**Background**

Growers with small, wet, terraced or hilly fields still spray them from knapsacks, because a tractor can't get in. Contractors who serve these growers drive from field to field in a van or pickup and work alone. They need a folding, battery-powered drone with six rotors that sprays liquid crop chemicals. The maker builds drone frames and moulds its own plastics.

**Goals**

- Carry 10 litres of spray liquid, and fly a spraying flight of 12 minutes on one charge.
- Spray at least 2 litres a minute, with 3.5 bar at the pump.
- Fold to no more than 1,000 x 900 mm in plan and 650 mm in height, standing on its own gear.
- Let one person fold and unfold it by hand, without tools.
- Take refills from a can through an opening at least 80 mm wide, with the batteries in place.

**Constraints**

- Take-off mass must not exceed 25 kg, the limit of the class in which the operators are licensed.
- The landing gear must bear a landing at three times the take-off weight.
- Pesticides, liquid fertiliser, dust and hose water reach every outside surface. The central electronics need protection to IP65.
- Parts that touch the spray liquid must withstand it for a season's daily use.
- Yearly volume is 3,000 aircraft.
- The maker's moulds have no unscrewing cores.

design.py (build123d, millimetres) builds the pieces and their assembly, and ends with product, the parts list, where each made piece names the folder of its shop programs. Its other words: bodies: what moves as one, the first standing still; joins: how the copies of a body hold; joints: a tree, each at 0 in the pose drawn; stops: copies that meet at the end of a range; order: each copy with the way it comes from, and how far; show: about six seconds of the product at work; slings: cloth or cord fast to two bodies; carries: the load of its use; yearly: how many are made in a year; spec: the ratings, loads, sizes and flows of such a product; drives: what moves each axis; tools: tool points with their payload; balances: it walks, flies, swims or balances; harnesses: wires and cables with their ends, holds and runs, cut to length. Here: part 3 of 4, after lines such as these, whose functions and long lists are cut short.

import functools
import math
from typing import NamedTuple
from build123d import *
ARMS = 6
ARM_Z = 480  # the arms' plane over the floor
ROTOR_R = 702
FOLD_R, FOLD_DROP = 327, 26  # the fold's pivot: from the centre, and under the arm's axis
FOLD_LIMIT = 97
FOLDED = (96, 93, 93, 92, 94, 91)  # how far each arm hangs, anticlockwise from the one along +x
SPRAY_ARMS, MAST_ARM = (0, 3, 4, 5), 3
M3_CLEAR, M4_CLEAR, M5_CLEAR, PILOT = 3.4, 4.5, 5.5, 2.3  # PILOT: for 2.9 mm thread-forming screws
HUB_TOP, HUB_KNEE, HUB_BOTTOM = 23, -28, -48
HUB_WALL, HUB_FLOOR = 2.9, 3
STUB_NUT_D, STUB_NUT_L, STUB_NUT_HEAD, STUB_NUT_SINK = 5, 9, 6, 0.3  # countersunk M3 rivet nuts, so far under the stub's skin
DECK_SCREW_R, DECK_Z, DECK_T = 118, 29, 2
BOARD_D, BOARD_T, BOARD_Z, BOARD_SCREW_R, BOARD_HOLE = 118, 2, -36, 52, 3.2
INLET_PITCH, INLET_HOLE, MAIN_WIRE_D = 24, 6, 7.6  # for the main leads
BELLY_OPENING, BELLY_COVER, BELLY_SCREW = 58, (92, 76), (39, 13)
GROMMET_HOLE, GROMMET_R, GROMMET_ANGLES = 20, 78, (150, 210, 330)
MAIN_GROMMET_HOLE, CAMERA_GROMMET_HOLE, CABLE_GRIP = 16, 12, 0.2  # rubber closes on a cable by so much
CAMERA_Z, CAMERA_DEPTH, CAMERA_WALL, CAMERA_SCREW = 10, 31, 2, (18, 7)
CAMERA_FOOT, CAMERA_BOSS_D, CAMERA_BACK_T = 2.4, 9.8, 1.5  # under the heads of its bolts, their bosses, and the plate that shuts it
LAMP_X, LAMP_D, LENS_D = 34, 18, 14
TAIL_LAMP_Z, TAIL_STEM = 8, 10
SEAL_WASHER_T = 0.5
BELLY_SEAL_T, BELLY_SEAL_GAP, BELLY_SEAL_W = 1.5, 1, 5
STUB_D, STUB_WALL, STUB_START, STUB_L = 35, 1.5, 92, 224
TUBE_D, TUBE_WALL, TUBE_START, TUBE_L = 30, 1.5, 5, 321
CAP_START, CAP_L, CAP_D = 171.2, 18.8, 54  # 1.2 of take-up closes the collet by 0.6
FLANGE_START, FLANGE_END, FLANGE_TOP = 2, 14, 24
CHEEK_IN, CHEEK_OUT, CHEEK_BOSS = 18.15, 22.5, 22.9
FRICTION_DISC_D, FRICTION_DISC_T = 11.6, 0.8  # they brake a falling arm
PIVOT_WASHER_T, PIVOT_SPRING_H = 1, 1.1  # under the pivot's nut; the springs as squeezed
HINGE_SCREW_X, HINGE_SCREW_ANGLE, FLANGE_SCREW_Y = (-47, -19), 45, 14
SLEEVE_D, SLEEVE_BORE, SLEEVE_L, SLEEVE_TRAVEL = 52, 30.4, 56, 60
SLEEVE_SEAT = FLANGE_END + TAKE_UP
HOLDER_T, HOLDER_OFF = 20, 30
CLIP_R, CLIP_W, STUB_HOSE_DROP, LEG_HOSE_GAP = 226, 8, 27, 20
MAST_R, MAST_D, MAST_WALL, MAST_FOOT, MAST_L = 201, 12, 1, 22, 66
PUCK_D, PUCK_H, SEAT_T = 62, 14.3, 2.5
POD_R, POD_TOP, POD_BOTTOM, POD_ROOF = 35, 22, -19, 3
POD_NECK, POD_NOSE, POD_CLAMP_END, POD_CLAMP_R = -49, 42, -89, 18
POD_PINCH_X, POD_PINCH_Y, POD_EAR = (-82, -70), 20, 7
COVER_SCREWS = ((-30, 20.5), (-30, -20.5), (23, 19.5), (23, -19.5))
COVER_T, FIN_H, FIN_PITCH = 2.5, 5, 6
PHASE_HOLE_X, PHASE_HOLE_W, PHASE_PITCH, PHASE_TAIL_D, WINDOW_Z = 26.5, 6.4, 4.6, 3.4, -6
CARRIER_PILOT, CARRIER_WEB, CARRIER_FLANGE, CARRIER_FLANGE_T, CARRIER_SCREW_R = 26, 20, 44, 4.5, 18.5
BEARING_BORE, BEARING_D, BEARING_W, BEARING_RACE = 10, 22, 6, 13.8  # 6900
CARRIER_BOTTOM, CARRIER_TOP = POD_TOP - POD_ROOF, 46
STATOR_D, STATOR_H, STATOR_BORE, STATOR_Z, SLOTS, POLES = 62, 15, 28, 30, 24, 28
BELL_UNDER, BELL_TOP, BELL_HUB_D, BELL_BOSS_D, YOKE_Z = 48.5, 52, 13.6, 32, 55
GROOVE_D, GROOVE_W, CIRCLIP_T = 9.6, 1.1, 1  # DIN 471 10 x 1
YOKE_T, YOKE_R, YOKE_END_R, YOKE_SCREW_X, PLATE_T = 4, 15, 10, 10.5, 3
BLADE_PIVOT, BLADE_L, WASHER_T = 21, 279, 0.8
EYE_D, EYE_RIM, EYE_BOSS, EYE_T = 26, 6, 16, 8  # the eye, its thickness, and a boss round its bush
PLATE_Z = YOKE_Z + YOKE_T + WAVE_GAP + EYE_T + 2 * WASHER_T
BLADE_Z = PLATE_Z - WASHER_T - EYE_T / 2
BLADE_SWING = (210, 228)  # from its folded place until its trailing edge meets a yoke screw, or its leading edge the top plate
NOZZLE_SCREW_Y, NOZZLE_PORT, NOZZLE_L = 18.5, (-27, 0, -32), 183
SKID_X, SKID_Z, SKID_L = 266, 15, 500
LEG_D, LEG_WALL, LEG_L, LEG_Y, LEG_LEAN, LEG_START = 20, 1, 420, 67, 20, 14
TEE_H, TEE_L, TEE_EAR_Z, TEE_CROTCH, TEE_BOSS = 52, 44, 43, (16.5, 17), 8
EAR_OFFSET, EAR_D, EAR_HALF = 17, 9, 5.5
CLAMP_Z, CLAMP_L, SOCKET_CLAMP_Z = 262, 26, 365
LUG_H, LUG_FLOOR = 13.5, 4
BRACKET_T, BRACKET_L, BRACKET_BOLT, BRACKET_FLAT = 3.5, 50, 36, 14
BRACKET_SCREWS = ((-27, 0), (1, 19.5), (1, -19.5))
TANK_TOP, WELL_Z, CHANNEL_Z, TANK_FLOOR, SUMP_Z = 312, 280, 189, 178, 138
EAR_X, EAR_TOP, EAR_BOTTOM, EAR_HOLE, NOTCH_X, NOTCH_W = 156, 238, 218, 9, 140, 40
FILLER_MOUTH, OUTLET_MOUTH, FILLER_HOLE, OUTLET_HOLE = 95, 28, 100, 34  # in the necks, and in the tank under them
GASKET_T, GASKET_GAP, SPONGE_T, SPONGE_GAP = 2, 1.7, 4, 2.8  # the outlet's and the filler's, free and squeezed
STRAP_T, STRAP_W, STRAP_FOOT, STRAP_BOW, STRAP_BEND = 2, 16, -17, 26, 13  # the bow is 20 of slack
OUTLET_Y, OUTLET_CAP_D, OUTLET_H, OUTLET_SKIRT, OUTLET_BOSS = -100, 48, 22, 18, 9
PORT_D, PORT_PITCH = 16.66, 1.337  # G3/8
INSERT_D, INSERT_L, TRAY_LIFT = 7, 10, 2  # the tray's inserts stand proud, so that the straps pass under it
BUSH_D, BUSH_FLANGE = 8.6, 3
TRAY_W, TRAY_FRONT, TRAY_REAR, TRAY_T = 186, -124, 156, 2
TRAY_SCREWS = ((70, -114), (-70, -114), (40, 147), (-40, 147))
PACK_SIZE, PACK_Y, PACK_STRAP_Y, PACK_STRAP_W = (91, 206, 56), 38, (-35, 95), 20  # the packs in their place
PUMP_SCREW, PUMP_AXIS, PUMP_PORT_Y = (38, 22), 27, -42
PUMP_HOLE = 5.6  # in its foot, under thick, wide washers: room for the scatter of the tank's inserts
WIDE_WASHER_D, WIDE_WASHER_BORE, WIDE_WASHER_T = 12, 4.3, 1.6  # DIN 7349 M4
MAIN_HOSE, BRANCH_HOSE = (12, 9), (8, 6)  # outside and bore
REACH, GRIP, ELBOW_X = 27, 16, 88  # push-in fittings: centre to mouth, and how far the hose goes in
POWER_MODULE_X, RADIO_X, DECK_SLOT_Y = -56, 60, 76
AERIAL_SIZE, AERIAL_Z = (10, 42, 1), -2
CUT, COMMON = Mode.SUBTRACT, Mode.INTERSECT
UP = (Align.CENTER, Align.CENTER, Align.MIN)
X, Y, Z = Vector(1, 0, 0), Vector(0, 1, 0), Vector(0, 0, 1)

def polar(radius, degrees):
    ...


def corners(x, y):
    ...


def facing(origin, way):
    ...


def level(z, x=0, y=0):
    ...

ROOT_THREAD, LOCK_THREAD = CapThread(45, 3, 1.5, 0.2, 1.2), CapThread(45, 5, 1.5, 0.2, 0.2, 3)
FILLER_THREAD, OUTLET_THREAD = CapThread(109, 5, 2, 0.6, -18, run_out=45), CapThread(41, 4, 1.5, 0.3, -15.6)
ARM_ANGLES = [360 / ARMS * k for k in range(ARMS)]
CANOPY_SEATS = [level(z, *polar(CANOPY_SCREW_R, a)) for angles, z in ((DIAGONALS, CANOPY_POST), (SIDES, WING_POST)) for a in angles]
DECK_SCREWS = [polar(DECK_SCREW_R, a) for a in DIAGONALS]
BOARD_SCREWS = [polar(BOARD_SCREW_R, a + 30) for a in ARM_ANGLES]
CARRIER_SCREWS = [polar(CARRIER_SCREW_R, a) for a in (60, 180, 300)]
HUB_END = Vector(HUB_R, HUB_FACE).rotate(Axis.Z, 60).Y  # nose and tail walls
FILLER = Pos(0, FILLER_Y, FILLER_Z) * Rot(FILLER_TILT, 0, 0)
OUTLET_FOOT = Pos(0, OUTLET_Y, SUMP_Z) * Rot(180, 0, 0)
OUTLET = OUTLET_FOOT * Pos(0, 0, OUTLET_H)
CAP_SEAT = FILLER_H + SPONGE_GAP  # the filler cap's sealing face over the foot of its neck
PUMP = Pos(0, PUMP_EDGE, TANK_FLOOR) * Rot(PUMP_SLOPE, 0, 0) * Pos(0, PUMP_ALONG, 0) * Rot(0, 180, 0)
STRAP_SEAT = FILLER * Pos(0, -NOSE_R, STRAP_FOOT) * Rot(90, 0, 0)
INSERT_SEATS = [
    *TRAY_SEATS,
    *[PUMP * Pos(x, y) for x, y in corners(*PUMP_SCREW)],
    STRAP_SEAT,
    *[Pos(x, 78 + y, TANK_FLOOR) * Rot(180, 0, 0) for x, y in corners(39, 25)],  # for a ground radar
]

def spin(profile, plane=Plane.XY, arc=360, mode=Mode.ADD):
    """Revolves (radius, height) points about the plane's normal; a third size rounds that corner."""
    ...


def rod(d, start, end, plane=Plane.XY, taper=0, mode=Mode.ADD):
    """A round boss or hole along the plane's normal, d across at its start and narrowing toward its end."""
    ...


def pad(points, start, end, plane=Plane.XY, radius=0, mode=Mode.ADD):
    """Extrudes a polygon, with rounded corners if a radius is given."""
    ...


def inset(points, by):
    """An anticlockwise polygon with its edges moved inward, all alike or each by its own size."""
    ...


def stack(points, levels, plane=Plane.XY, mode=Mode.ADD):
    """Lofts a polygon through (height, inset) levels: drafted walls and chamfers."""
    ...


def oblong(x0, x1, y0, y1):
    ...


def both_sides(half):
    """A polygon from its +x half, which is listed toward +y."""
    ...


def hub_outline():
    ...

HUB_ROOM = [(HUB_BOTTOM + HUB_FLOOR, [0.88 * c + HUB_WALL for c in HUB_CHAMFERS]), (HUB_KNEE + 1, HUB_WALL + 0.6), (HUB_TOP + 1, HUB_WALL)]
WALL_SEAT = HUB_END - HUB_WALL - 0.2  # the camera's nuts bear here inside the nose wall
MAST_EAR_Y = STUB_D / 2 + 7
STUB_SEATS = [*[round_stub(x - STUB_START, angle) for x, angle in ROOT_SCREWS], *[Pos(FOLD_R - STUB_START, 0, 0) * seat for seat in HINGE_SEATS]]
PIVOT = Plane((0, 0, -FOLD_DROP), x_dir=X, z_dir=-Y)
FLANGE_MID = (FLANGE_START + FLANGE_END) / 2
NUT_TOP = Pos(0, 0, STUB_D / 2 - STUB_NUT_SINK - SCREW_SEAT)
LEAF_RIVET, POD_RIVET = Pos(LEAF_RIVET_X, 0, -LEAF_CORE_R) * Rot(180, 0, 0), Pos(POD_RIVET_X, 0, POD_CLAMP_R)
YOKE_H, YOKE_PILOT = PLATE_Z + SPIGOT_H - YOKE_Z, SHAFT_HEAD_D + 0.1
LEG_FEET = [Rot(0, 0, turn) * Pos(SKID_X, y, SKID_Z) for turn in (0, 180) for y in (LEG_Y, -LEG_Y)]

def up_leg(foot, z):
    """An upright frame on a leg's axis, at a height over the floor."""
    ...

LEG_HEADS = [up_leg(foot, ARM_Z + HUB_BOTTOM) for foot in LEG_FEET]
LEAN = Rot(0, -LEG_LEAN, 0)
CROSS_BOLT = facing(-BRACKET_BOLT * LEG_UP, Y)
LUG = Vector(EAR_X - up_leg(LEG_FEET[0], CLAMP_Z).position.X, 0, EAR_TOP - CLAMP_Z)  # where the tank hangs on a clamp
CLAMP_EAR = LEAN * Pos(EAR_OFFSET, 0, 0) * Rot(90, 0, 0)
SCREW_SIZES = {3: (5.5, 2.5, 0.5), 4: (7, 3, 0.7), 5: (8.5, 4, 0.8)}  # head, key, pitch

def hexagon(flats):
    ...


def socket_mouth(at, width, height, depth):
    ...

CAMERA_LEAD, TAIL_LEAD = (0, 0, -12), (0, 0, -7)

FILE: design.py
def make_head_lamp():
    with BuildPart() as lamp:
        spin([(0, -6), (LAMP_D / 2 + 1.5, -6), (LAMP_D / 2 + 1.5, 0), (LAMP_D / 2, 0), (LAMP_D / 2, 3), (0, 3)])
        for k in range(3):
            rod(6.5, 3, 4, level(0, *polar(4.4, 90 + 120 * k)), 50)
    return lamp.part


def make_tail_lamp():
    with BuildPart() as lamp:
        stack(both_sides([(8, -11), (14, 10)]), [(0, 0), (3, 0.3), (4.5, 1.8)])
        for y, half in ((-6, 6.5), (-2, 7.5), (2, 8.5), (6, 9.5)):  # the lens's ribs
            stack(oblong(-half, half, y - 1.2, y + 1.2), [(4.5, 0), (5.1, 0.6)])
        rod(TAIL_STEM - 0.1, 0, TAIL_LEAD[2])
    return lamp.part


SOCKET_MOUTH, SOCKET_LEAD = (-42, 0, -3), (-27, 0, 16)


def contacts(mouth, out, row):
    """The two gold pins of a QS8 socket."""
    for side in (1, -1):
        rod(6, -10, -1, facing(Vector(mouth) + row * side * 5.4, out))


def make_power_socket():
    """The main socket in its holder; its tab lies under a leg clamp's lug."""
    with BuildPart() as socket:
        pad(oblong(-14, 6, -8, 8), -4, 0, radius=4)
        pad(oblong(-11, 11, -21, SOCKET_LEAD[2]), -11, SOCKET_MOUTH[0], Plane.YZ, 3)
        pad(oblong(-5.3, 5.3, -13.8, 7.8), SOCKET_MOUTH[0], SOCKET_MOUTH[0] + 10, Plane.YZ, mode=CUT)
        contacts(SOCKET_MOUTH, -X, Z)
        rod(M5_CLEAR, -4, 0, mode=CUT)
    return socket.part


PACK_PORT = (0, PACK_SIZE[1] / 2, 42)


def make_pack():
    with BuildPart() as pack:
        Box(*PACK_SIZE, align=UP)
        fillet(pack.edges(), 5)
        socket_mouth(PACK_PORT, 21.5, 10.5, 10)
        contacts(PACK_PORT, Y, X)
    return pack.part


def make_pack_strap():
    """A closed band round the tray and both packs; the tray's underside lies on z = 0."""
    half, top = TRAY_W / 2, TRAY_T + PACK_SIZE[2]
    inner = both_sides([(half, 0), (half, TRAY_T), (PACK_SIZE[0] + 0.5, top - 2.9), (PACK_SIZE[0] - 2.4, top)])
    with BuildPart() as strap:
        pad(inset(inner, -1.5), -PACK_STRAP_W / 2, PACK_STRAP_W / 2, Plane.XZ)
        pad(oblong(-60, 20, top, top + 3), -PACK_STRAP_W / 2, PACK_STRAP_W / 2, Plane.XZ)  # the hook-and-loop lap
        pad(inner, -PACK_STRAP_W, PACK_STRAP_W, Plane.XZ, mode=CUT)
    return strap.part


# ---------------------------------------------------------------- bought spray parts

PUMP_SHAFT, PUMP_PORTS = facing(PUMP_AXIS * Z, Y), facing((0, PUMP_PORT_Y, PUMP_AXIS), X)
PUMP_FOOT, PUMP_BARB, PUMP_LEAD = 3, (28, 42), (0, 45, 12)


def barbs(end, plane):
    """A hose tail at each end of the plane's normal."""
    r = MAIN_HOSE[1] / 2
    tail = [(r, end - 4), (r + 0.5, end - 4), (r - 0.3, end), (0, end)]
    spin([*[(radius, -z) for radius, z in reversed(tail)], *tail], plane)


def make_pump():
    with BuildPart() as pump:
        pad(oblong(-44, 44, -36, 38), 0, PUMP_FOOT, radius=5)
        spin([(0, -12), (25, -12), (25, 36), (24.4, 36), (24.4, 37), (25, 37), (25, 44), (24, PUMP_LEAD[1]), (0, PUMP_LEAD[1])], PUMP_SHAFT)
        pad(oblong(-23, 23, -54, -10), 2, 48, radius=5)  # the head
        pad(both_sides([(12, -52), (20, -44), (20, -12)]), 48, 51, radius=4)  # its valve cover
        pad(oblong(-13, 13, -28, -16), 51, 53, radius=5)
        for x, y in ((0, -48), (16, -33), (-16, -33), (16, -15), (-16, -15)):
            rod(4.5, 50, 52.5, level(0, x, y), 15)
        for side in (1, -1):
            rod(9, 51, 53, level(0, side * 8, -41), 15)
            rod(5, -12, 42, facing((side * 25, 0, PUMP_AXIS - 6), Y))  # tie bolts
            rod(8, 42, 48, facing((side * 25, 0, PUMP_AXIS - 6), Y), 5)
        pad(oblong(-19, 19, -78, -50), 10, 42, radius=3)  # the pressure switch
        rod(14, -PUMP_BARB[0], PUMP_BARB[0], PUMP_PORTS)
        barbs(PUMP_BARB[1], PUMP_PORTS)
        rod(6.5, -PUMP_BARB[1], PUMP_BARB[1], PUMP_PORTS, mode=CUT)  # the way through its valves
        spin([(0, -26.1), (10, -26.1), (10, -16), (3.03, -16), (3.03, -0.1), (15.4, -0.1), (15.4, 28.1), (3.03, 28.1), (3.03, 38.1), (0, 38.1)], PUMP_SHAFT, mode=CUT)
        rod(2, 0, PUMP_AXIS, level(0, 0, -21), mode=CUT)  # weep hole of the crank chamber
        for x, y in corners(*PUMP_SCREW):
            for d, dy in ((PUMP_HOLE, 0), (M3_CLEAR, 9), (M3_CLEAR, -9)):
                rod(d, 0, PUMP_FOOT, level(0, x, y + dy), mode=CUT)
    return pump.part


def make_pump_rotor():
    with BuildPart() as rotor:
        rod(6, -26, 38, PUMP_SHAFT)
        rod(30, 0, 28, PUMP_SHAFT)
        rod(16, -25, -17, facing((1.5, 0, PUMP_AXIS), Y))  # the eccentric
    return rotor.part


METER_BARB, METER_LEAD = (21, 34), (0, -24, 0)


def make_flow_meter():
    with BuildPart() as meter:
        spin([(0, -11), (16, -11), (18, -9), (18, 9), (0, 9)], level(0, 0, METER_LEAD[1] + 18))
        rod(13, -METER_BARB[0], METER_BARB[0], Plane.YZ)
        barbs(METER_BARB[1], Plane.YZ)
        rod(6.5, -METER_BARB[1], METER_BARB[1], Plane.YZ, mode=CUT)
    return meter.part


def collet(d):
    """The outside of the sleeve that holds a release collar captive in its fitting."""
    return [(d / 2, REACH - 9), (d / 2 + 1.8, REACH - 9), (d / 2 + 1.8, REACH - 7), (d / 2 + 1, REACH - 7), (d / 2 + 1, REACH - 2)]


def push_in(mouths, centre=(0, 0, 0)):
    """The body of a push-in fitting: a (way, hose) pair for each mouth."""
    with Locations(centre):
        Sphere(max(hose[0] for _, hose in mouths) / 2 + 2.6)
    for way, (d, _) in mouths:
        spin([(0, 0), (d / 2 + 2, 0), (d / 2 + 2, 10), (d / 2 + 3.5, 12), (d / 2 + 3.5, REACH - 3), (0, REACH - 3)], facing(centre, way))
    for way, (d, bore) in mouths:
        spin([(0, 0), (bore / 2 - 0.2, 0), (bore / 2 - 0.2, REACH - GRIP), (d / 2, REACH - GRIP), *collet(d), (0, REACH - 2)], facing(centre, way), mode=CUT)
    with Locations(centre):
        Sphere(max(hose[1] for _, hose in mouths) / 2 + 0.3, mode=CUT)


def make_fitting(mouths):
    (first, (d, _)), *others = mouths
    eyes = [facing((first + out) * (d / 2 + 6), first.cross(out)) for out, _ in others if not first.dot(out)]
    with BuildPart() as fitting:
        for eye in eyes:  # for a screw or a tie
            spin(oblong(1.7, 3.8, -d / 2, d / 2), eye)
        push_in(mouths)
    return fitting.part


@functools.cache
def make_release_collar(d):
    with BuildPart() as ring:
        spin([*collet(d), (d / 2 + 3.5, REACH - 2), (d / 2 + 3, REACH), (d / 2, REACH)])
    return ring.part


ELBOW_MOUTHS = ((X, MAIN_HOSE), (Y, MAIN_HOSE))
MAIN_TEE_MOUTHS = ((Y, MAIN_HOSE), (X, BRANCH_HOSE), (-X, BRANCH_HOSE))
BRANCH_TEE_MOUTHS = ((-Z, BRANCH_HOSE), (Z, BRANCH_HOSE), (X, BRANCH_HOSE))
OUTLET_ELBOW_H, OUTLET_ELBOW_THREAD = 18, 8


def make_outlet_elbow():
    with BuildPart() as elbow:
        rod(PORT_D, -OUTLET_ELBOW_THREAD, 0)
        pad(hexagon(20), 0, 6)
        rod(15, 6, OUTLET_ELBOW_H)
        push_in([(X, MAIN_HOSE)], (0, 0, OUTLET_ELBOW_H))
        rod(8.4, -OUTLET_ELBOW_THREAD, OUTLET_ELBOW_H, mode=CUT)
    return elbow.part


def make_filter():
    """A basket that is pushed into the outlet neck by hand; the cap clamps its flange, which limits the gasket's squeeze."""
    with BuildPart() as basket:
        r = OUTLET_MOUTH / 2
        spin([(r - 3, -GASKET_GAP), (r + 1.6, -GASKET_GAP), (r + 1.6, 0), (r + 0.02, 0), (r + 0.02, 3), (r - 0.8, 6), (r - 3, 6), (r - 5, 30), (0, 30), (0, 29), (r - 6, 29), (r - 4, 5)])
        with Locations((0, 0, 17)):
            with PolarLocations(r - 4, 12):
                Box(6, 2.5, 19, mode=CUT)  # its mesh
        pad(oblong(r - 9, r - 2.5, -1, 1), -GASKET_GAP, 6)  # a tab to pull it by
    return basket.part


NOZZLE_FLANGE, NOZZLE_TIP_L = 3, 14


def make_nozzle():
    """Flange, inlet, stalk and the body with its drip-stop valve, hanging down from z = 0."""
    inlet = NOZZLE_PORT[2]
    with BuildPart() as nozzle:
        pad(corners(10, NOZZLE_SCREW_Y + 5), -NOZZLE_FLANGE, 0, radius=6)
        spin([(0, 0), (10, -1), (10, -48), (7.5, -52), (7.5, -138), (10, -141), (10, -176), (7, -176), (7, -NOZZLE_L), (0, -NOZZLE_L)])
        spin([(0, 0), (7, 0), (7, 15), (11, 15), (11, 28), (9, 30), (0, 30)], facing(-160 * Z, -Y))
        push_in([(-X, BRANCH_HOSE)], (0, 0, inlet))
        rod(6, inlet, -NOZZLE_L, mode=CUT)
        for side in (1, -1):
            rod(M3_CLEAR, -NOZZLE_FLANGE, 0, level(0, 0, side * NOZZLE_SCREW_Y), mode=CUT)
    return nozzle.part


def make_nozzle_tip():
    with BuildPart() as tip:
        spin([(7, 7), (10, 7), (11, -6), (6, -7), (4.5, -NOZZLE_TIP_L + 3), (0.6, -NOZZLE_TIP_L + 3), (0.6, -8), (3, -6), (3, 0), (7, 0)])
        for side in (1, -1):
            pad(oblong(-1.5, 1.5, side * 9, side * 14), -5, 5)
    return tip.part


def make_hose(size, start, *points, end):
    """A hose through the points; start and end are (point, way out, straight length)."""
    (a, way_a, run_a), (b, way_b, run_b) = start, end
    with BuildPart() as hose:
        with BuildLine() as path:
            Line(a, a + way_a * run_a)
            Spline(a + way_a * run_a, *points, b + way_b * run_b, tangents=(way_a, -way_b))
            Line(b + way_b * run_b, b)
        with BuildSketch(facing(a, way_a)):
            Circle(size[0] / 2)
            Circle(size[1] / 2, mode=CUT)
        sweep(path=path.wire())
    return hose.part


def spot(place, *local):
    return (place * Pos(*local)).position


def way(place, local):
    return spot(place, local) - place.position


def in_fitting(place, mouth, straight=GRIP + 4):
    return spot(place, mouth * (REACH - GRIP)), way(place, mouth), straight


def on_meter(side):
    return spot(METER, side * METER_BARB[0] * X), way(METER, side * X), METER_BARB[1] - METER_BARB[0] + 2


def make_suction_hose():
    return make_hose(MAIN_HOSE, in_fitting(OUTLET_ELBOW * Pos(0, 0, OUTLET_ELBOW_H), X), end=on_meter(-1))


def make_inlet_hose():
    return make_hose(MAIN_HOSE, on_meter(1), end=in_fitting(ELBOWS[1], X))


def make_delivery_hose():
    return make_hose(MAIN_HOSE, in_fitting(ELBOWS[0], Y), end=in_fitting(MAIN_TEE, Y))


def make_leg_hose(side):
    """From the main tee round the tank's side and up a front leg."""
    y = LEG_HOSE_GAP - LEG_Y
    round_tank = [(side * x, y, z) for x, z in ((60, 131), (130, 147), (178, 190))][side < 0:]
    return make_hose(BRANCH_HOSE, in_fitting(MAIN_TEE, side * X), *round_tank, end=in_fitting(BRANCH_TEES[side < 0], -Z, 100))


# ---------------------------------------------------------------- where each copy stands

HUB = Pos(0, 0, ARM_Z)
FLIP, TO_X = Rot(180, 0, 0), Rot(0, 90, 0)
ARM = [HUB * Rot(0, 0, angle) for angle in ARM_ANGLES]
ROOT = [arm * Pos(FOLD_R, 0, 0) for arm in ARM]
PIN = [root * Location(PIVOT) for root in ROOT]
LEAF = [root * Pos(0, 0, -FOLD_DROP) * Rot(0, angle, 0) * Pos(0, 0, FOLD_DROP) for root, angle in zip(ROOT, FOLDED)]
POD = [leaf * Pos(ROTOR_R - FOLD_R, 0, 0) for leaf in LEAF]
BLADE = [pod * Pos(0, side * BLADE_PIVOT, BLADE_Z) * Rot(0, 0, 180) for pod in POD for side in (1, -1)]
NOZZLE = [POD[k] * Pos(0, 0, POD_BOTTOM - COVER_T - FIN_H) for k in SPRAY_ARMS]
BEARING = [pod * Pos(0, 0, z) for pod in POD for z in (CARRIER_BOTTOM, CARRIER_TOP - BEARING_W)]
MAST = ARM[MAST_ARM] * Pos(MAST_R, 0, 0)
PUCK = MAST * Pos(0, 0, MAST_FOOT + MAST_L + SEAT_T)
POST_TOPS = [HUB * seat.location for seat in CANOPY_SEATS]
DECK = HUB * Pos(0, 0, DECK_Z + DECK_T)
BELLY = HUB * Pos(0, 0, HUB_BOTTOM - HUB_FLOOR)
FLOOR_HOLES = [HUB * Pos(*polar(GROMMET_R, angle), HUB_BOTTOM) * FLIP for angle in GROMMET_ANGLES]
NOSE = HUB * Pos(0, -HUB_END, CAMERA_Z) * Rot(90, 0, 0)
CAMERA = NOSE * Pos(0, 0, CAMERA_DEPTH - CAMERA_WALL)
TAIL = HUB * Rot(0, 0, 180) * Pos(0, -HUB_END, TAIL_LAMP_Z) * Rot(90, 0, 0)
TEE = [foot * LEAN for foot in LEG_FEET]
SKID = [Pos(side * SKID_X, SKID_L / 2, SKID_Z) * Rot(90, 0, 0) for side in (1, -1)]
CLAMP = [*[up_leg(foot, CLAMP_Z) for foot in LEG_FEET], up_leg(LEG_FEET[0], SOCKET_CLAMP_Z) * LEAN * Rot(0, 0, -90) * LEAN.inverse()]
POWER_SOCKET = CLAMP[4] * Pos(LUG)
# Pinch bolts, each at the middle of its slit: tees, leg clamps, mast clamp
PINCH = [*[tee * Pos(0, side * EAR_OFFSET, TEE_EAR_Z) * TO_X for tee in TEE for side in (1, -1)], *[clamp * CLAMP_EAR for clamp in CLAMP], MAST * Pos(0, MAST_EAR_Y, 0)]
TRAY = Pos(0, 0, WELL_Z + TRAY_LIFT)
PACK = [TRAY * Pos(side * (PACK_SIZE[0] + 1) / 2, PACK_Y, TRAY_T) for side in (1, -1)]

OUTLET_ELBOW = OUTLET * Pos(0, 0, GASKET_GAP + OUTLET_BOSS) * Rot(0, 0, -72)
ELBOWS = [PUMP * Pos(side * ELBOW_X, PUMP_PORT_Y, PUMP_AXIS) * Rot(0, 0, turn) for side, turn in ((1, 180), (-1, -90))]  # outlet, inlet
METER = Pos(52, 10, 122) * Rot(0, 0, 58) * Rot(0, -14, 0)
MAIN_TEE = Pos(-46, LEG_HOSE_GAP - LEG_Y, 129)
BRANCH_TEE_Z, LEG_CLIP_Z, BRANCH_TURN = 340, 298, 22
FRONT_LEGS = ((LEG_FEET[1], 1), (LEG_FEET[2], -1))  # with the side of each on which its hose runs
BRANCH_TEES = [up_leg(foot, BRANCH_TEE_Z) * LEAN * Pos(0, side * LEG_HOSE_GAP, 0) * Rot(0, 0, -side * BRANCH_TURN) for foot, side in FRONT_LEGS]


def aerial_seat():
    """Upright on the inside of the hub's wall, between two arms."""
    (low, foot), (high, top) = HUB_ROOM[1:]
    a, b = (Vector(corner) for corner in inset(hub_outline(), top)[2:4])
    up = (Z * (high - low) + Z.cross(b - a).normalized() * (top - foot)).normalized()
    return Location(Plane((a + b) / 2 + Z * high + up * (AERIAL_Z - high), x_dir=a - b, z_dir=(a - b).cross(up)))


def each(frames, *local):
    return [frame * place for frame in frames for place in local]


def at_height(points, z, turn=Rot(0, 0, 0)):
    return [Pos(x, y, z) * turn for x, y in points]


def mouths(ways, centre=(0, 0, 0)):
    return [Location(facing(centre, out)) for out, _ in ways]


PLACES = {
    "Hub": [HUB],
    "Canopy": [HUB],
    "Canopy seal": [HUB * Pos(0, 0, HUB_TOP)],
    "Canopy insert": POST_TOPS,
    "Canopy washer": each(POST_TOPS, Pos(0, 0, 2)),
    "Canopy screw": each(POST_TOPS, Pos(0, 0, 2 + SEAL_WASHER_T)),
    "Deck": [HUB * Pos(0, 0, DECK_Z)],
    "Deck screw": each([DECK], *at_height(DECK_SCREWS, 0)),
    "Distribution board": [HUB * Pos(0, 0, BOARD_Z)],
    "Board screw": each([HUB], *at_height(BOARD_SCREWS, BOARD_Z + BOARD_T)),
    "Belly seal": [HUB * Pos(0, 0, HUB_BOTTOM + BELLY_SEAL_GAP - BELLY_SEAL_T)],
    "Belly cover": [BELLY],
    "Belly screw": each([BELLY], *at_height(corners(*BELLY_SCREW), 0, FLIP)),
    "Pump grommet": FLOOR_HOLES[:1],
    "Sensor grommet": FLOOR_HOLES[1:],
    "Main grommet": [BELLY * Pos(0, side * INLET_PITCH / 2) * FLIP for side in (1, -1)],
    "Camera grommet": [NOSE * Pos(0, 0, -0.1)],
    "Flight controller": [DECK],
    "Power module": [DECK * Pos(POWER_MODULE_X, 0, 0)],
    "Radio": [DECK * Pos(RADIO_X, 0, 0)],
    "Aerial": [HUB * Rot(0, 0, turn) * aerial_seat() for turn in (0, 180)],
    "Camera housing": [NOSE],
    "Camera back": [NOSE],
    "Camera": [CAMERA],
    "Head lamp": each([CAMERA], Pos(LAMP_X, 0, 0), Pos(-LAMP_X, 0, 0)),
    "Camera bolt": each([NOSE], *[Pos(side * CAMERA_SCREW[0], CAMERA_SCREW[1] - CAMERA_Z, CAMERA_FOOT) for side in (1, -1)]),
    "Camera nut": [HUB * Pos(side * CAMERA_SCREW[0], -WALL_SEAT, CAMERA_SCREW[1]) * Rot(-90, 0, 0) for side in (1, -1)],
    "Tail lamp": [TAIL],
    "Mast clamp": [MAST],
    "Mast": [MAST * Pos(0, 0, MAST_FOOT)],
    "Puck seat": [MAST * Pos(0, 0, MAST_FOOT + MAST_L)],
    "Satellite puck": [PUCK],
    "Stub": each(ARM, Pos(STUB_START, 0, 0)),
    "Stub screw": each(ARM, *[Pos(STUB_START, 0, 0) * seat for seat in STUB_SEATS]),
    "Stub nut": each(ARM, *[Pos(STUB_START, 0, 0) * seat * NUT_TOP for seat in STUB_SEATS]),
    "Arm bung": each(ARM, Pos(STUB_START, 0, 0) * TO_X),
    "Fold bush": each(ARM, Pos(STUB_START + STUB_L, 0, 0) * TO_X * FLIP),
    "Root cap": each(ARM, Pos(CAP_START, 0, 0) * TO_X),
    "Arm hose clip": [ARM[k] * Pos(CLIP_R - CLIP_W / 2, 0, 0) * TO_X for k in SPRAY_ARMS],
    "Hinge root": ROOT,
    "Flange screw": each(ROOT, *[Pos(FLANGE_MID, side * FLANGE_SCREW_Y, FLANGE_TOP) for side in (1, -1)]),
    "Pivot bolt": each(PIN, Pos(0, 0, CHEEK_BOSS)),
    "Pivot washer": each(PIN, Pos(0, 0, -CHEEK_BOSS) * FLIP),
    "Pivot spring": each(PIN, Pos(0, 0, -CHEEK_BOSS - PIVOT_WASHER_T) * FLIP),
    "Pivot nut": each(PIN, Pos(0, 0, -CHEEK_BOSS - PIVOT_WASHER_T - PIVOT_SPRING_H) * FLIP),
    "Friction disc": each(PIN, Pos(0, 0, CHEEK_IN - FRICTION_DISC_T), Pos(0, 0, -CHEEK_IN)),
    "Hinge leaf": LEAF,
    "Carbon tube": each(LEAF, Pos(TUBE_START, 0, 0)),
    "Leaf rivet": each(LEAF, LEAF_RIVET),
    "Lock sleeve": each(LEAF, Pos(SLEEVE_SEAT + SLEEVE_TRAVEL, 0, 0) * TO_X),
    "Blade holder": each(LEAF, Location(Plane.YZ.offset(SLEEVE_SEAT + SLEEVE_TRAVEL + SLEEVE_L))),
    "Pod": POD,
    "Pod clamp screw": each(POD, *[Pos(x, POD_PINCH_Y, POD_EAR) for x in POD_PINCH_X]),
    "Pod rivet": each(POD, POD_RIVET),
    "Phase grommet": POD,
    "Pod cover": each(POD, Pos(0, 0, POD_BOTTOM)),
    "Cover screw": each(POD, *at_height(COVER_SCREWS, POD_BOTTOM - COVER_T, FLIP)),
    "Pod lens": each(POD, Location(Plane.YZ.offset(POD_NOSE)) * Pos(0, WINDOW_Z, 0)),
    "Speed controller": each(POD, Pos(0, 0, POD_BOTTOM)),
    "Stator carrier": POD,
    "Carrier screw": each(POD, *at_height(CARRIER_SCREWS, CARRIER_BOTTOM, FLIP)),
    "Stator": each(POD, Pos(0, 0, STATOR_Z)),
    "Windings": each(POD, Pos(0, 0, STATOR_Z)),
    "Bearing outer ring": BEARING,
    "Bearing inner ring": BEARING,
    "Magnet ring": POD,
    "Bell": POD,
    "Shaft": POD,
    "Circlip": each(POD, Pos(0, 0, CARRIER_BOTTOM - CIRCLIP_T)),
    "Yoke": each(POD, Pos(0, 0, YOKE_Z)),
    "Top plate": each(POD, Pos(0, 0, PLATE_Z)),
    "Yoke screw": each(POD, *[Pos(side * YOKE_SCREW_X, 0, YOKE_Z + YOKE_T) for side in (1, -1)]),
    "Blade bolt washer": each(BLADE, Pos(0, 0, PLATE_Z + PLATE_T - BLADE_Z)),
    "Blade bolt": each(BLADE, Pos(0, 0, PLATE_Z + PLATE_T + WASHER_T - BLADE_Z)),
    "Wave spring": each(BLADE, Pos(0, 0, YOKE_Z + YOKE_T - BLADE_Z)),
    "Blade bush": each(BLADE, Pos(0, 0, -EYE_T / 2)),
    "Blade washer": each(BLADE, Pos(0, 0, -EYE_T / 2 - WASHER_T), Pos(0, 0, EYE_T / 2)),
    "Propeller blade CCW": [blade for n, blade in enumerate(BLADE) if n // 2 % 2 == 0],
    "Propeller blade CW": [blade for n, blade in enumerate(BLADE) if n // 2 % 2 == 1],
    "Leg bracket": LEG_HEADS,
    "Bracket bolt": each(LEG_HEADS, *at_height(BRACKET_SCREWS, -BRACKET_T, FLIP)),
    "Bracket nut": each(LEG_HEADS, *at_height(BRACKET_SCREWS, HUB_FLOOR)),
    "Leg": each(TEE, Pos(0, 0, LEG_START)),
    "Leg bolt": each(LEG_HEADS, Location(CROSS_BOLT) * Pos(0, 0, BRACKET_FLAT)),
    "Leg nut": each(LEG_HEADS, Location(CROSS_BOLT) * Pos(0, 0, -BRACKET_FLAT) * FLIP),
    "Leg clamp": CLAMP,
    "Lug nut": each(CLAMP, Pos(LUG + LUG_FLOOR * Z) * Rot(0, 0, 90)),
    "Leg hose clip": [up_leg(foot, LEG_CLIP_Z) * LEAN * Rot(0, 0, side * 90) for foot, side in FRONT_LEGS],
    "Skid tee": TEE,
    "Tee screw": each(TEE, *[Pos(EAR_HALF, side * TEE_CROTCH[0], TEE_CROTCH[1]) * TO_X for side in (1, -1)]),
    "Pinch bolt": each(PINCH, Pos(0, 0, EAR_HALF)),
    "Pinch nut": each(PINCH, Pos(0, 0, -EAR_HALF) * FLIP),
    "Skid": SKID,
    "Skid pad": each(SKID, Pos(0, 0, 0), Pos(0, 0, SKID_L) * FLIP),
    "Power socket": [POWER_SOCKET],
    "Socket bolt": [POWER_SOCKET * Pos(0, 0, -4) * FLIP],
    "Tank": [Pos(0, 0, 0)],
    "Tank insert": INSERT_SEATS,
    "Filler neck": [FILLER],
    "Outlet neck": [OUTLET_FOOT],
    "Tank bush": at_height(corners(EAR_X, LEG_Y), EAR_BOTTOM),
    "Tank bolt": at_height(corners(EAR_X, LEG_Y), EAR_BOTTOM - BUSH_FLANGE, FLIP),
    "Filler gasket": [FILLER * Pos(0, 0, CAP_SEAT - SPONGE_T)],
    "Filler cap": [FILLER * Pos(0, 0, CAP_SEAT)],
    "Breather valve": [FILLER * Pos(0, 0, CAP_SEAT)],
    "Cap strap": [FILLER],
    "Tether screw": [STRAP_SEAT * Pos(0, 0, STRAP_T)],
    "Filter": [OUTLET * FLIP],
    "Outlet gasket": [OUTLET * Pos(0, 0, GASKET_GAP - GASKET_T)],
    "Outlet cap": [OUTLET * Pos(0, 0, GASKET_GAP)],
    "Tray": [TRAY],
    "Tray screw": each([TRAY], *at_height(TRAY_SCREWS, TRAY_T)),
    "Battery pack": PACK,
    "Pack strap": [TRAY * Pos(0, y, 0) for y in PACK_STRAP_Y],
    "Pump": [PUMP],
    "Pump rotor": [PUMP],
    "Pump washer": each([PUMP], *at_height(corners(*PUMP_SCREW), PUMP_FOOT)),
    "Pump screw": each([PUMP], *at_height(corners(*PUMP_SCREW), PUMP_FOOT + WIDE_WASHER_T)),
    "Outlet elbow": [OUTLET_ELBOW],
    "Outlet elbow collar": each([OUTLET_ELBOW], *mouths(ELBOW_MOUTHS[:1], (0, 0, OUTLET_ELBOW_H))),
    "Flow meter": [METER],
    "Elbow": ELBOWS,
    "Elbow collar": each(ELBOWS, *mouths(ELBOW_MOUTHS)),
    "Main tee": [MAIN_TEE],
    "Main tee inlet collar": each([MAIN_TEE], *mouths(MAIN_TEE_MOUTHS[:1])),
    "Main tee collar": each([MAIN_TEE], *mouths(MAIN_TEE_MOUTHS[1:])),
    "Branch tee": BRANCH_TEES,
    "Branch tee collar": each(BRANCH_TEES, *mouths(BRANCH_TEE_MOUTHS)),
    "Pump hose": [PUMP * Pos(side * PUMP_BARB[0], PUMP_PORT_Y, PUMP_AXIS) * Rot(0, side * 90, 0) for side in (1, -1)],
    "Hose clamp": [frame * Pos(side * (start + 2), 0, 0) * Rot(0, side * 90, 0) * Rot(0, 0, 90) for frame, start in ((PUMP * Pos(PUMP_PORTS.origin), PUMP_BARB[0]), (METER, METER_BARB[0])) for side in (1, -1)],
    "Suction hose": [Pos(0, 0, 0)],
    "Inlet hose": [Pos(0, 0, 0)],
    "Delivery hose": [Pos(0, 0, 0)],
    "Right leg hose": [Pos(0, 0, 0)],
    "Left leg hose": [Pos(0, 0, 0)],
    "Nozzle": NOZZLE,
    "Nozzle collar": each(NOZZLE, Location(facing(NOZZLE_PORT[2] * Z, -X))),
    "Nozzle tip": each(NOZZLE, Pos(0, 0, -NOZZLE_L)),
    "Nozzle screw": each(NOZZLE, *[Pos(0, side * NOZZLE_SCREW_Y, -NOZZLE_FLANGE) * FLIP for side in (1, -1)]),
}


def copies(name, piece):
    return [place * piece for place in PLACES[name]]


# ---------------------------------------------------------------- pieces

NYLON = "PA6-GF30"
TUBING, BAR, DIE_CAST = "aluminium 6061-T6", "aluminium 6061-T6", "aluminium A380"
BLACK, BLADE_BLACK, BLUE, RUBBER, ANODISED, POWDER = "#1c1d20 plastic", "#26272a plastic", "#2850d8 plastic", "black rubber", "#1b1c1e anodised", "black paint"
MOTOR = "frameless brushless outrunner motor 6215, 180 KV, 24 slots 28 poles, 44.4 V 2000 W peak"
PUMP_UNIT = "brushless pump motor 48 V 60 W with its driver and diaphragm head, 5 L/min, 0.35 MPa, IP67"
RIVET = "blind rivet ISO 15983 3.2 x 8, dome head, stainless, grip 3 to 5"
CAMERA_UNIT = "video camera module with two LED lamps, 12 V 5 W"
OUTLET_UNIT = "push-in elbow G3/8, 12 mm tube, 10 bar"
ELBOW_UNIT = "push-in union elbow, 12 mm tube, 10 bar"
MAIN_TEE_UNIT = "push-in reducing tee, 12 to 8 mm tube, 10 bar"
BRANCH_TEE_UNIT = "push-in union tee, 8 mm tube, 10 bar"
NOZZLE_UNIT = "spray nozzle on a stalk, 110 degree fan tip 015, drip-stop valve, 8 mm push-in inlet"


def made(folder, material, finish, **more):
    return {"folder": folder, "material": material, "finish": finish, **more}


def unit(name, material, finish, grams, **more):
    return {"bought": name, "material": material, "finish": finish, "grams": grams, **more}


def screw(name):
    """Through bolts have lock nuts; screws in metal threads take medium thread locker."""
    return {"bought": name, "material": "stainless steel 304", "finish": "stainless steel"}


def grommet(hole, cables, grams):
    return unit(f"EPDM membrane grommet IP67 for a {hole} mm hole, 3 mm panel, cable {cables} mm", "rubber EPDM", RUBBER, grams, flexible=True)


def hose(size, grams):
    return unit(f"polyurethane hose {size[0]} x {size[1]}, cut to length", "TPU", "clear", grams, tube=size[0])


def thread(male, d, pitch, start, end):
    return {"male": male, "d": d, "pitch": pitch, "from": list(start), "to": list(end)}


def tapped(d, place, start, end):
    return thread(False, d, SCREW_SIZES[d][2], spot(place, start * Z), spot(place, end * Z))


PIECES = {
    "Hub": made("hub", NYLON, BLACK),
    "Canopy": made("canopy", "ASA", "#0a5ae6 gloss plastic"),
    "Canopy seal": made("canopy_seal", "foam", "black foam"),
    "Canopy insert": {"bought": "INSERT M3x5"},
    "Canopy washer": {"bought": "NYLON M3"},
    "Canopy screw": screw("ISO7380 M3x8"),
    "Deck": made("deck", "phenolic laminate", "dark grey plastic"),
    "Deck screw": screw("TAPPING 2.9x9.5"),
    "Distribution board": made("distribution_board", "FR4", "green"),
    "Board screw": screw("TAPPING 2.9x9.5"),
    "Belly seal": made("belly_seal", "foam", "black foam"),
    "Belly cover": made("belly_cover", "ASA", BLACK),
    "Belly screw": screw("TAPPING 2.9x9.5"),
    "Pump grommet": grommet(GROMMET_HOLE, "4.5 to 8", 2.2),
    "Sensor grommet": grommet(GROMMET_HOLE, "3 to 5", 2.2),
    "Main grommet": grommet(MAIN_GROMMET_HOLE, "5 to 9", 1.6),
    "Camera grommet": grommet(CAMERA_GROMMET_HOLE, "3 to 5", 1),
    "Flight controller": unit("agricultural flight controller, three inertial units, two barometers, eight pulse ports, 5 V 5 W", "aluminium", "dark grey paint", 87),
    "Power module": unit("power module, 60 V in, 5 V 3 A out, with voltage sensing", "aluminium", "dark grey paint", 41),
    "Radio": unit("radio and video link air unit 2.4 GHz with fan and two U.FL aerial sockets, 60 V in, 12 V camera output, 10 W", "ABS", BLACK, 74),
    "Aerial": unit("self-adhesive 2.4 GHz dipole aerial 42 x 10 with 1.13 mm coax and U.FL plug", "FR4", BLACK, 1),
    "Camera housing": made("camera_housing", "ASA", BLACK),
    "Camera back": made("camera_back", "ASA", BLACK),
    "Camera": unit(CAMERA_UNIT, "ABS", "black gloss plastic", 16),
    "Head lamp": unit(CAMERA_UNIT, "PC", "#f2f0dc plastic", 4),
    "Camera bolt": screw("ISO4762 M3x10"),
    "Camera nut": screw("ISO10511 M3"),
    "Tail lamp": unit("status LED module 5 V 0.5 W", "PC", "#9a9a9a plastic", 6),
    "Mast clamp": made("mast_clamp", NYLON, BLACK),
    "Mast": made("mast", TUBING, ANODISED),
    "Puck seat": made("puck_seat", NYLON, BLACK),
    "Satellite puck": unit("GNSS receiver with compass and arming button on CAN, 62 x 14.3, 5 V 0.5 W", "ASA", "white plastic", 45),
    "Stub": made("stub", TUBING, ANODISED),
    "Stub nut": unit("countersunk rivet nut M3, 5 x 9, head 6 x 0.5, aluminium", "aluminium", "aluminium", 0.3, threads=[tapped(3, Pos(0, 0), 0, -STUB_NUT_L)]),
    "Stub screw": screw("ISO7380 M3x12"),
    "Arm bung": made("arm_bung", "rubber EPDM", RUBBER),
    "Fold bush": made("fold_bush", "rubber EPDM", RUBBER),
    "Root cap": made("root_cap", NYLON, BLACK),
    "Arm hose clip": made("arm_hose_clip", "TPU", BLACK),
    "Hinge root": made("hinge_root", NYLON, BLACK),
    "Flange screw": screw("TAPPING 2.9x6.5"),
    "Pivot bolt": screw("ISO4762 M5x55"),
    "Pivot washer": screw("ISO7089 M5"),
    "Pivot spring": unit("two nested disc springs DIN 2093 10 x 5.2 x 0.5, stainless", "stainless spring steel 301", "stainless steel", 0.5, flexible=True),
    "Pivot nut": screw("ISO7040 M5"),
    "Friction disc": unit("friction disc 11.6 x 5.2 x 0.8, stamped from phenolic brake lining", "phenolic laminate", "dark grey plastic", 0.13),
    "Hinge leaf": made("hinge_leaf", NYLON, BLACK),
    "Carbon tube": unit(f"roll-wrapped 3K carbon fibre tube 30 x 27 x {TUBE_L}, with an insulating glass scrim outside", "carbon fibre", "#242426 plastic", 67),
    "Leaf rivet": unit(RIVET, "stainless steel 304", "stainless steel", 0.8, set=True),
    "Lock sleeve": made("lock_sleeve", NYLON, BLACK),
    "Blade holder": made("blade_holder", "foam", "#303236 foam"),
    "Pod": made("pod", DIE_CAST, POWDER, threads=[*[tapped(3, at, 0, 7) for at in at_height(COVER_SCREWS, POD_BOTTOM)], *[tapped(3, Pos(x, POD_PINCH_Y), -1.2, -POD_EAR) for x in POD_PINCH_X]]),
    "Pod clamp screw": screw("ISO4762 M3x14"),
    "Pod rivet": unit(RIVET, "stainless steel 304", "stainless steel", 0.8, set=True),
    "Phase grommet": made("phase_grommet", "rubber EPDM", RUBBER),
    "Pod cover": made("pod_cover", DIE_CAST, POWDER, threads=[tapped(3, Pos(0, side * NOZZLE_SCREW_Y), -COVER_T - FIN_H, 0) for side in (1, -1)]),
    "Cover screw": screw("ISO7380 M3x8"),
    "Pod lens": made("pod_lens", "PC", "clear"),
    "Speed controller": unit("potted field-oriented speed controller 12S 80 A, sensorless, with position lamp", "epoxy", "dark grey plastic", 45),
    "Stator carrier": made("stator_carrier", BAR, ANODISED, threads=[tapped(3, at, 0, CARRIER_FLANGE_T) for at in at_height(CARRIER_SCREWS, POD_TOP)]),
    "Carrier screw": screw("ISO7380 M3x8"),
    "Stator": unit(MOTOR, "laminated silicon steel", "steel", 135),
    "Windings": unit(MOTOR, "copper", "copper", 65),
    "Bearing outer ring": {"bought": "BEARING 6900"},
    "Bearing inner ring": {"bought": "BEARING 6900"},
    "Magnet ring": unit(MOTOR, "steel ring with neodymium magnets", "black paint", 85),
    "Bell": made("bell", BAR, ANODISED, threads=[tapped(3, Pos(side * YOKE_SCREW_X, 0), YOKE_Z, BELL_UNDER) for side in (1, -1)]),
    "Shaft": made("shaft", "stainless steel 420", "stainless steel"),
    "Circlip": unit("shaft circlip DIN 471 10 x 1, groove 9.6 x 1.1, stainless", "stainless spring steel 301", "stainless steel", 0.4, flexible=True),
    "Yoke": made("yoke", "aluminium 7075-T6", ANODISED, threads=[tapped(4, Pos(0, side * BLADE_PIVOT), YOKE_H, 0) for side in (1, -1)]),
    "Top plate": made("top_plate", BAR, ANODISED),
    "Yoke screw": screw("ISO4762 M3x10"),
    "Blade bolt": screw("ISO4762 M4x12"),
    "Blade bolt washer": screw("ISO7089 M4"),
    "Wave spring": unit("crest-to-crest wave spring for a 12 mm bore, stainless, free length 4.3, 25 N/mm", "stainless spring steel 301", "stainless steel", 0.3, flexible=True),
    "Blade bush": unit("wrapped composite bush 8 x 10 x 8", "mild steel strip with sintered bronze and PTFE lining", "tin-plated steel", 1.7),
    "Blade washer": unit("nylon shim washer 8.2 x 16 x 0.8", "PA6", "white plastic", 0.15),
    "Propeller blade CCW": made("blade_ccw", NYLON, BLADE_BLACK),
    "Propeller blade CW": made("blade_cw", NYLON, BLADE_BLACK),
    "Leg bracket": made("leg_bracket", NYLON, BLACK),
    "Bracket bolt": screw("ISO4762 M4x12"),
    "Bracket nut": screw("ISO10511 M4"),
    "Leg": made("leg", TUBING, ANODISED),
    "Leg bolt": screw("ISO4762 M4x35"),
    "Leg nut": screw("ISO10511 M4"),
    "Leg clamp": made("leg_clamp", NYLON, BLACK),
    "Lug nut": screw("ISO7040 M5"),
    "Leg hose clip": made("leg_hose_clip", "TPU", BLACK),
    "Skid tee": made("skid_tee", NYLON, BLACK),
    "Tee screw": screw("TAPPING 2.9x13"),
    "Pinch bolt": screw("ISO4762 M3x16"),
    "Pinch nut": screw("ISO10511 M3"),
    "Skid": made("skid", TUBING, ANODISED),
    "Skid pad": made("skid_pad", "rubber EPDM", RUBBER),
    "Power socket": unit("QS8 spark-suppressing socket in its holder, 110 A, 300 A peak, with leads", "PA6", BLACK, 40),
    "Socket bolt": screw("ISO4762 M5x16"),
    "Tank": made("tank", "HDPE", "#eceff2 plastic"),
    "Tank insert": unit("blind knurled heat-set insert M4, 7 x 10, stainless", "stainless steel 304", "stainless steel", 2.1, threads=[tapped(4, Pos(0, 0), 0, 1 - INSERT_L)]),
    "Filler neck": made("filler_neck", "HDPE", "#eceff2 plastic"),
    "Outlet neck": made("outlet_neck", "HDPE", "#eceff2 plastic"),
    "Tank bush": made("tank_bush", NYLON, BLACK),
    "Tank bolt": screw("ISO4762 M5x35"),
    "Filler gasket": made("filler_gasket", "foam", "black foam"),
    "Filler cap": made("filler_cap", "PP", BLACK),
    "Breather valve": unit("umbrella check valve 11 mm, silicone", "silicone", RUBBER, 0.1),
    "Cap strap": made("cap_strap", "TPU", RUBBER),
    "Tether screw": screw("ISO7380 M4x10"),
    "Filter": unit("tank outlet strainer 28 mm, 50 mesh", "PP", "grey plastic", 5),
    "Outlet gasket": made("outlet_gasket", "rubber EPDM", RUBBER),
    "Outlet cap": made("outlet_cap", "PP", BLACK, threads=[thread(False, PORT_D, PORT_PITCH, (0, 0, OUTLET_BOSS), (0, 0, 0))]),
    "Tray": made("tray", "aluminium 5052-H32", ANODISED),
    "Tray screw": screw("ISO7380 M4x10"),
    "Battery pack": unit("lithium polymer battery pack 6S 22.2 V 18 Ah 25C, with balance board, thermistor and a cut-out delayed by 0.1 s", "lithium polymer", "#18181a plastic", 2150),
    "Pack strap": unit("hook-and-loop strap 20 x 620", "fabric", "black fabric", 12),
    "Pump": unit(PUMP_UNIT, "PP", BLACK, 318),
    "Pump rotor": unit(PUMP_UNIT, "stainless steel 420", "steel", 70),
    "Pump washer": unit("thick washer DIN 7349 M4, 4.3 x 12 x 1.6, stainless", "stainless steel 304", "stainless steel", 1.2),
    "Pump screw": screw("ISO4762 M4x12"),
    "Outlet elbow": unit(OUTLET_UNIT, "PBT", BLACK, 38, threads=[thread(True, PORT_D, PORT_PITCH, (0, 0, 0), (0, 0, -OUTLET_ELBOW_THREAD))]),
    "Outlet elbow collar": unit(OUTLET_UNIT, "POM", BLUE, 0.8),
    "Flow meter": unit("turbine flow meter 0.3 to 6 L/min, Hall pulse output, 5 V", "POM", BLACK, 30),
    "Elbow": unit(ELBOW_UNIT, "PBT", BLACK, 18),
    "Elbow collar": unit(ELBOW_UNIT, "POM", BLUE, 0.8),
    "Main tee": unit(MAIN_TEE_UNIT, "PBT", BLACK, 18),
    "Main tee inlet collar": unit(MAIN_TEE_UNIT, "POM", BLUE, 0.8),
    "Main tee collar": unit(MAIN_TEE_UNIT, "POM", BLUE, 0.4),
    "Branch tee": unit(BRANCH_TEE_UNIT, "PBT", BLACK, 12),
    "Branch tee collar": unit(BRANCH_TEE_UNIT, "POM", BLUE, 0.4),
    "Pump hose": hose(MAIN_HOSE, 3),
    "Hose clamp": unit("one-ear hose clip 10.8 to 13.3, stainless", "stainless steel 304", "stainless steel", 1.5),
    "Suction hose": hose(MAIN_HOSE, 6),
    "Inlet hose": hose(MAIN_HOSE, 5),
    "Delivery hose": hose(MAIN_HOSE, 9),
    "Right leg hose": hose(BRANCH_HOSE, 11),
    "Left leg hose": hose(BRANCH_HOSE, 8),
    "Nozzle": unit(NOZZLE_UNIT, "POM", BLACK, 58),
    "Nozzle collar": unit(NOZZLE_UNIT, "POM", BLUE, 0.4),
    "Nozzle tip": unit(NOZZLE_UNIT, "POM", "#12a070 plastic", 5),
    "Nozzle screw": screw("ISO4762 M3x10"),
}


# ---------------------------------------------------------------- bodies, joins and joints


def named(name):
    return [f"{name}-{n + 1}" for n in range(len(PLACES[name]))]


def share(name, k, among=ARMS):
    """The copies of a piece that belong to arm, leg or nozzle k."""
    count = len(PLACES[name]) // among
    return named(name)[k * count:(k + 1) * count]


def place_of(copy):
    name, _, number = copy.rpartition("-")
    return PLACES[name][int(number) - 1]


def blades(k):
    return share("Propeller blade CW" if k % 2 else "Propeller blade CCW", k // 2, ARMS // 2)


def paired(first, second, how):
    """Joins each copy of the first piece to the copy of the second that it sits on."""
    a, b = named(first), named(second)
    return [[copy, b[n * len(b) // len(a)], how] for n, copy in enumerate(a)]


ON_ARM = ("Hinge leaf", "Friction disc", "Carbon tube", "Leaf rivet", "Pod", "Pod clamp screw", "Pod rivet", "Phase grommet", "Pod cover", "Cover screw", "Pod lens", "Speed controller", "Stator carrier", "Carrier screw", "Stator", "Windings", "Bearing outer ring")
ON_NOZZLE = ("Nozzle", "Nozzle collar", "Nozzle tip")
ON_ROTOR = ("Bell", "Magnet ring", "Shaft", "Circlip", "Bearing inner ring", "Yoke", "Top plate", "Yoke screw", "Blade bolt", "Blade bolt washer", "Blade washer", "Wave spring")

LOCKED = 360 * SLEEVE_TRAVEL / LOCK_THREAD.pitch
BODIES = {"frame": ["Hub-1"], "pump rotor": ["Pump rotor-1"], "filler cap": ["Filler cap-1", "Filler gasket-1", "Breather valve-1"]}
JOINTS = [
    {"name": "pump", "type": "hinge", "on": "frame", "moves": "pump rotor", "at": spot(PUMP, PUMP_AXIS * Z), "axis": way(PUMP, Y)},
    {"name": "filler", "type": "screw", "on": "frame", "moves": "filler cap", "at": FILLER.position, "axis": way(FILLER, Z), "pitch": FILLER_THREAD.pitch, "range": [0, 1080], "comes_out": True},
]
STOPS = []
DRIVES = [{"joint": "pump", "by": ["Pump-1", "Pump rotor-1"], "rated": 0.15, "peak": 0.3, "speed": 18000}]
for k in range(ARMS):
    n, level_arm = k + 1, {f"fold {k + 1}": FOLDED[k]}
    blades_free = {**level_arm, f"lock {n}": LOCKED, f"holder {n}.slide": SLEEVE_TRAVEL}
    bare_arm = {**blades_free, f"holder {n}.turn": HOLDER_OFF}
    BODIES[f"arm {n}"] = [copy for name in ON_ARM for copy in share(name, k)]
    if k in SPRAY_ARMS:
        BODIES[f"arm {n}"] += [copy for name in (*ON_NOZZLE, "Nozzle screw") for copy in share(name, SPRAY_ARMS.index(k), len(SPRAY_ARMS))]
    BODIES[f"root cap {n}"] = share("Root cap", k)
    BODIES[f"sleeve {n}"] = share("Lock sleeve", k)
    BODIES[f"holder {n}"] = share("Blade holder", k)
    BODIES[f"rotor {n}"] = [copy for name in ON_ROTOR for copy in share(name, k)]
    JOINTS += [
        {"name": f"collet {n}", "type": "screw", "on": "frame", "moves": f"root cap {n}", "at": PLACES["Root cap"][k].position, "axis": way(ARM[k], X), "pitch": ROOT_THREAD.pitch, "range": [0, 300 if k == MAST_ARM else 1080], "comes_out": k != MAST_ARM},  # the mast's clamp stops one cap
        # The pivot's friction discs slow a falling arm but let it sink; a level arm is held by its sleeve
        {"name": f"fold {n}", "type": "hinge", "on": "frame", "moves": f"arm {n}", "at": PIN[k].position, "axis": way(PIN[k], Z), "range": [FOLDED[k] - FOLD_LIMIT, FOLDED[k]], "holds_by": [share("Friction disc", k)[0], f"Hinge root-{n}"]},
        {"name": f"lock {n}", "type": "screw", "on": f"arm {n}", "moves": f"sleeve {n}", "at": PLACES["Lock sleeve"][k].position, "axis": way(LEAF[k], -X), "pitch": LOCK_THREAD.pitch, "range": [0, LOCKED], "after": level_arm},
        {
            "name": f"holder {n}", "type": "turn-slide", "on": f"arm {n}", "moves": f"holder {n}", "at": spot(POD[k], BLADE_Z * Z), "axis": way(LEAF[k], -X), "about": way(LEAF[k], Y),
            "range": {"slide": [0, SLEEVE_TRAVEL], "turn": [0, HOLDER_OFF]}, "after": blades_free, "loose": True,
        },
        {"name": f"rotor {n}", "type": "hinge", "on": f"arm {n}", "moves": f"rotor {n}", "at": spot(POD[k], STATOR_Z * Z), "axis": way(POD[k], Z), "after": {**bare_arm, f"blade {n}a": 90, f"blade {n}b": 90}},
    ]
    for j, (letter, blade) in enumerate(zip("ab", blades(k))):
        BODIES[f"blade {n}{letter}"] = [blade, share("Blade bush", k)[j]]
        JOINTS.append({
            "name": f"blade {n}{letter}", "type": "hinge", "on": f"rotor {n}", "moves": f"blade {n}{letter}", "at": place_of(blade).position,
            "axis": way(POD[k], Z if j else -Z), "range": [0, BLADE_SWING[(j + k) % 2]], "after": bare_arm, "holds_by": [share("Blade washer", k)[2 * j + 1], blade],
        })
    STOPS += [{"joint": f"fold {n}", "at": end, "between": [f"Hinge leaf-{n}", f"Hinge root-{n}"]} for end in (FOLDED[k] - FOLD_LIMIT, FOLDED[k])]
    DRIVES.append({"joint": f"rotor {n}", "by": [f"Stator-{n}", f"Magnet ring-{n}"], "rated": 1.3, "peak": 3, "speed": 37800})

JOINS = [
    *paired("Canopy insert", "Hub", "press"),  # knurled and melted in
    ["Canopy seal-1", "Hub-1", "glue"],
    ["Belly seal-1", "Hub-1", "glue"],
    *paired("Stub nut", "Stub", "crimp"),  # set from outside like a blind rivet
    *paired("Arm bung", "Stub", "press"),
    *paired("Fold bush", "Stub", "press"),
    *paired("Aerial", "Hub", "glue"),
    *[[f"{name}-1", "Deck-1", "glue"] for name in ("Flight controller", "Power module", "Radio")],  # on double-sided foam tape, as is the puck
    ["Camera-1", "Camera housing-1", "glue"],
    ["Camera back-1", "Camera housing-1", "glue"],
    ["Tail lamp-1", "Hub-1", "glue"],
    ["Mast clamp-1", "Stub-4", "clamp"],
    ["Mast-1", "Mast clamp-1", "glue"],
    ["Puck seat-1", "Mast-1", "glue"],
    ["Satellite puck-1", "Puck seat-1", "glue"],
    *[[clip, f"Stub-{k + 1}", "press"] for clip, k in zip(named("Arm hose clip"), SPRAY_ARMS)],
    *paired("Friction disc", "Hinge leaf", "glue"),
    *paired("Carbon tube", "Hinge leaf", "glue"),
    *paired("Pod", "Carbon tube", "clamp"),
    *paired("Pod lens", "Pod", "glue"),
    *paired("Phase grommet", "Pod", "press"),
    *paired("Speed controller", "Pod cover", "glue"),
    *paired("Stator", "Stator carrier", "glue"),
    *paired("Bearing outer ring", "Stator carrier", "press"),
    *paired("Bearing inner ring", "Shaft", "press"),  # a push fit with retaining compound, between the bell and the circlip
    *paired("Magnet ring", "Bell", "glue"),
    *paired("Shaft", "Bell", "press"),
    *[[bush, blade, "press"] for k in range(ARMS) for bush, blade in zip(share("Blade bush", k), blades(k))],
    *[[clamp, f"Leg-{n}", "clamp"] for clamp, n in zip(named("Leg clamp"), (1, 2, 3, 4, 1))],
    ["Leg hose clip-1", "Leg-2", "press"],
    ["Leg hose clip-2", "Leg-3", "press"],
    *paired("Skid tee", "Leg", "clamp"),
    *paired("Skid tee", "Skid", "clamp"),
    *paired("Skid pad", "Skid", "press"),
    *paired("Tank insert", "Tank", "press"),  # melted into blind moulded pockets
    ["Filler neck-1", "Tank-1", "weld"],
    ["Outlet neck-1", "Tank-1", "weld"],
    ["Filler gasket-1", "Filler cap-1", "press"],
    ["Filter-1", "Outlet neck-1", "press"],
    *[[strap, held, "tie"] for strap in named("Pack strap") for held in ("Tray-1", *named("Battery pack"))],  # closed by hook and loop
    ["Breather valve-1", "Filler cap-1", "snap"],
    *[[clamp, on, "clamp"] for clamp, on in zip(named("Hose clamp"), (*named("Pump hose"), "Inlet hose-1", "Suction hose-1"))],
    # Hoses lie on barbs at pump and meter; elsewhere a push-in fitting's toothed collet and O-ring hold them
    *paired("Pump hose", "Pump", "press"),
    *paired("Pump hose", "Elbow", "press"),
    *[[f"{name}-1", end, "press"] for name, *ends in (
        ("Suction hose", "Outlet elbow-1", "Flow meter-1"), ("Inlet hose", "Flow meter-1", "Elbow-2"), ("Delivery hose", "Elbow-1", "Main tee-1"),
        ("Right leg hose", "Main tee-1", "Branch tee-1"), ("Left leg hose", "Main tee-1", "Branch tee-2"),
    ) for end in ends],
]


# ---------------------------------------------------------------- order of assembly


def put(chosen, side=Z, travel=25):
    """A step for each copy (or for all copies of a piece), which comes from that side of its own frame."""
    return [{"put": [copy], "from": way(place_of(copy), side), "travel": travel} for copy in (named(chosen) if isinstance(chosen, str) else chosen)]


def put_unit(parts, side=Z, travel=25):
    return [{"put": list(parts), "from": way(place_of(parts[0]), side), "travel": travel}]


def built_aside(name, first, steps, side=Z, travel=40):
    """A group that is built on its first copy, and then comes from that side of the copy's frame."""
    return [{"group": name, "steps": [{"put": [first]}, *steps]}, {"put": [f"@{name}"], "from": way(place_of(first), side), "travel": travel}]


def screwed_on(copy, thread, travel, group=None):
    """A cap, or the group that is built on it, goes on to its neck by the turns of its thread."""
    place = place_of(copy)
    return [{"put": [group or copy], "path": [way(place, (thread.turns + 1) * thread.pitch * Z), way(place, travel * Z)], "lead": thread.pitch, "at": place.position}]


def capped(name, copy, steps, thread):
    return [{"group": name, "steps": [{"put": [copy]}, *steps]}, *screwed_on(copy, thread, 15, f"@{name}")]


def threaded_in(copy):  # a hose is bent to its way and pushed home at each end
    return [{"put": [copy], "in_place": "threaded"}]


def stub_steps(k):
    screws = share("Stub screw", k)
    steps = built_aside(f"stub {k + 1}", f"Stub-{k + 1}", put(share("Stub nut", k), Z, 12), X, 100) + put(screws[:2], Z, 40) + screwed_on(f"Root cap-{k + 1}", ROOT_THREAD, 140)
    if k == MAST_ARM:
        steps += put("Mast clamp", X, 130)
    if k in SPRAY_ARMS:
        steps += put(share("Arm hose clip", SPRAY_ARMS.index(k), len(SPRAY_ARMS)), Z, 100)
    return steps + put(share("Hinge root", k), X, 55) + put(screws[2:]) + put(share("Flange screw", k))

def arm_steps(k):
    def own(name, side=Z, travel=25):
        return put(share(name, k), side, travel)

    n = k + 1
    lower, upper = zip(share("Bearing outer ring", k), share("Bearing inner ring", k))
    rotor = built_aside(f"rotor {n}", f"Bell-{n}", own("Shaft", Z, 45) + own("Magnet ring", -Z, 40))
    # The carrier is screwed to the press's nest by its flange. A tube through the empty lower seat backs the upper inner ring while the shaft goes in;
    # the lower bearing follows under a punch that bears on both its rings, with the shaft's head on the anvil
    motor = put_unit(upper) + put_unit([f"Stator-{n}", f"Windings-{n}"]) + rotor + put_unit(lower, -Z) + own("Circlip", -Z)
    drive = (
        own("Phase grommet") + built_aside(f"motor {n}", f"Stator carrier-{n}", motor) + own("Carrier screw", Z, 50)
        + built_aside(f"cover {n}", f"Pod cover-{n}", own("Speed controller"), -Z) + own("Cover screw") + own("Pod lens")
    )
    if k in SPRAY_ARMS:
        j = SPRAY_ARMS.index(k)
        drive += put_unit([f"{name}-{j + 1}" for name in ON_NOZZLE], -Z) + put(share("Nozzle screw", j, len(SPRAY_ARMS)), Z, 12)
    discs = share("Friction disc", k)
    arm = put(discs[:1], Z, 12) + put(discs[1:], -Z, 12) + own("Carbon tube", X, 60) + own("Leaf rivet") + own("Lock sleeve", Z, 260) + built_aside(f"drive {n}", f"Pod-{n}", drive, X, 45) + own("Pod clamp screw") + own("Pod rivet")
    return built_aside(f"arm {n}", f"Hinge leaf-{n}", arm, X, 20) + own("Pivot bolt", Z, 60) + own("Pivot washer") + own("Pivot spring") + own("Pivot nut") + own("Fold bush", -Z, 20) + own("Arm bung", -Z, 12)
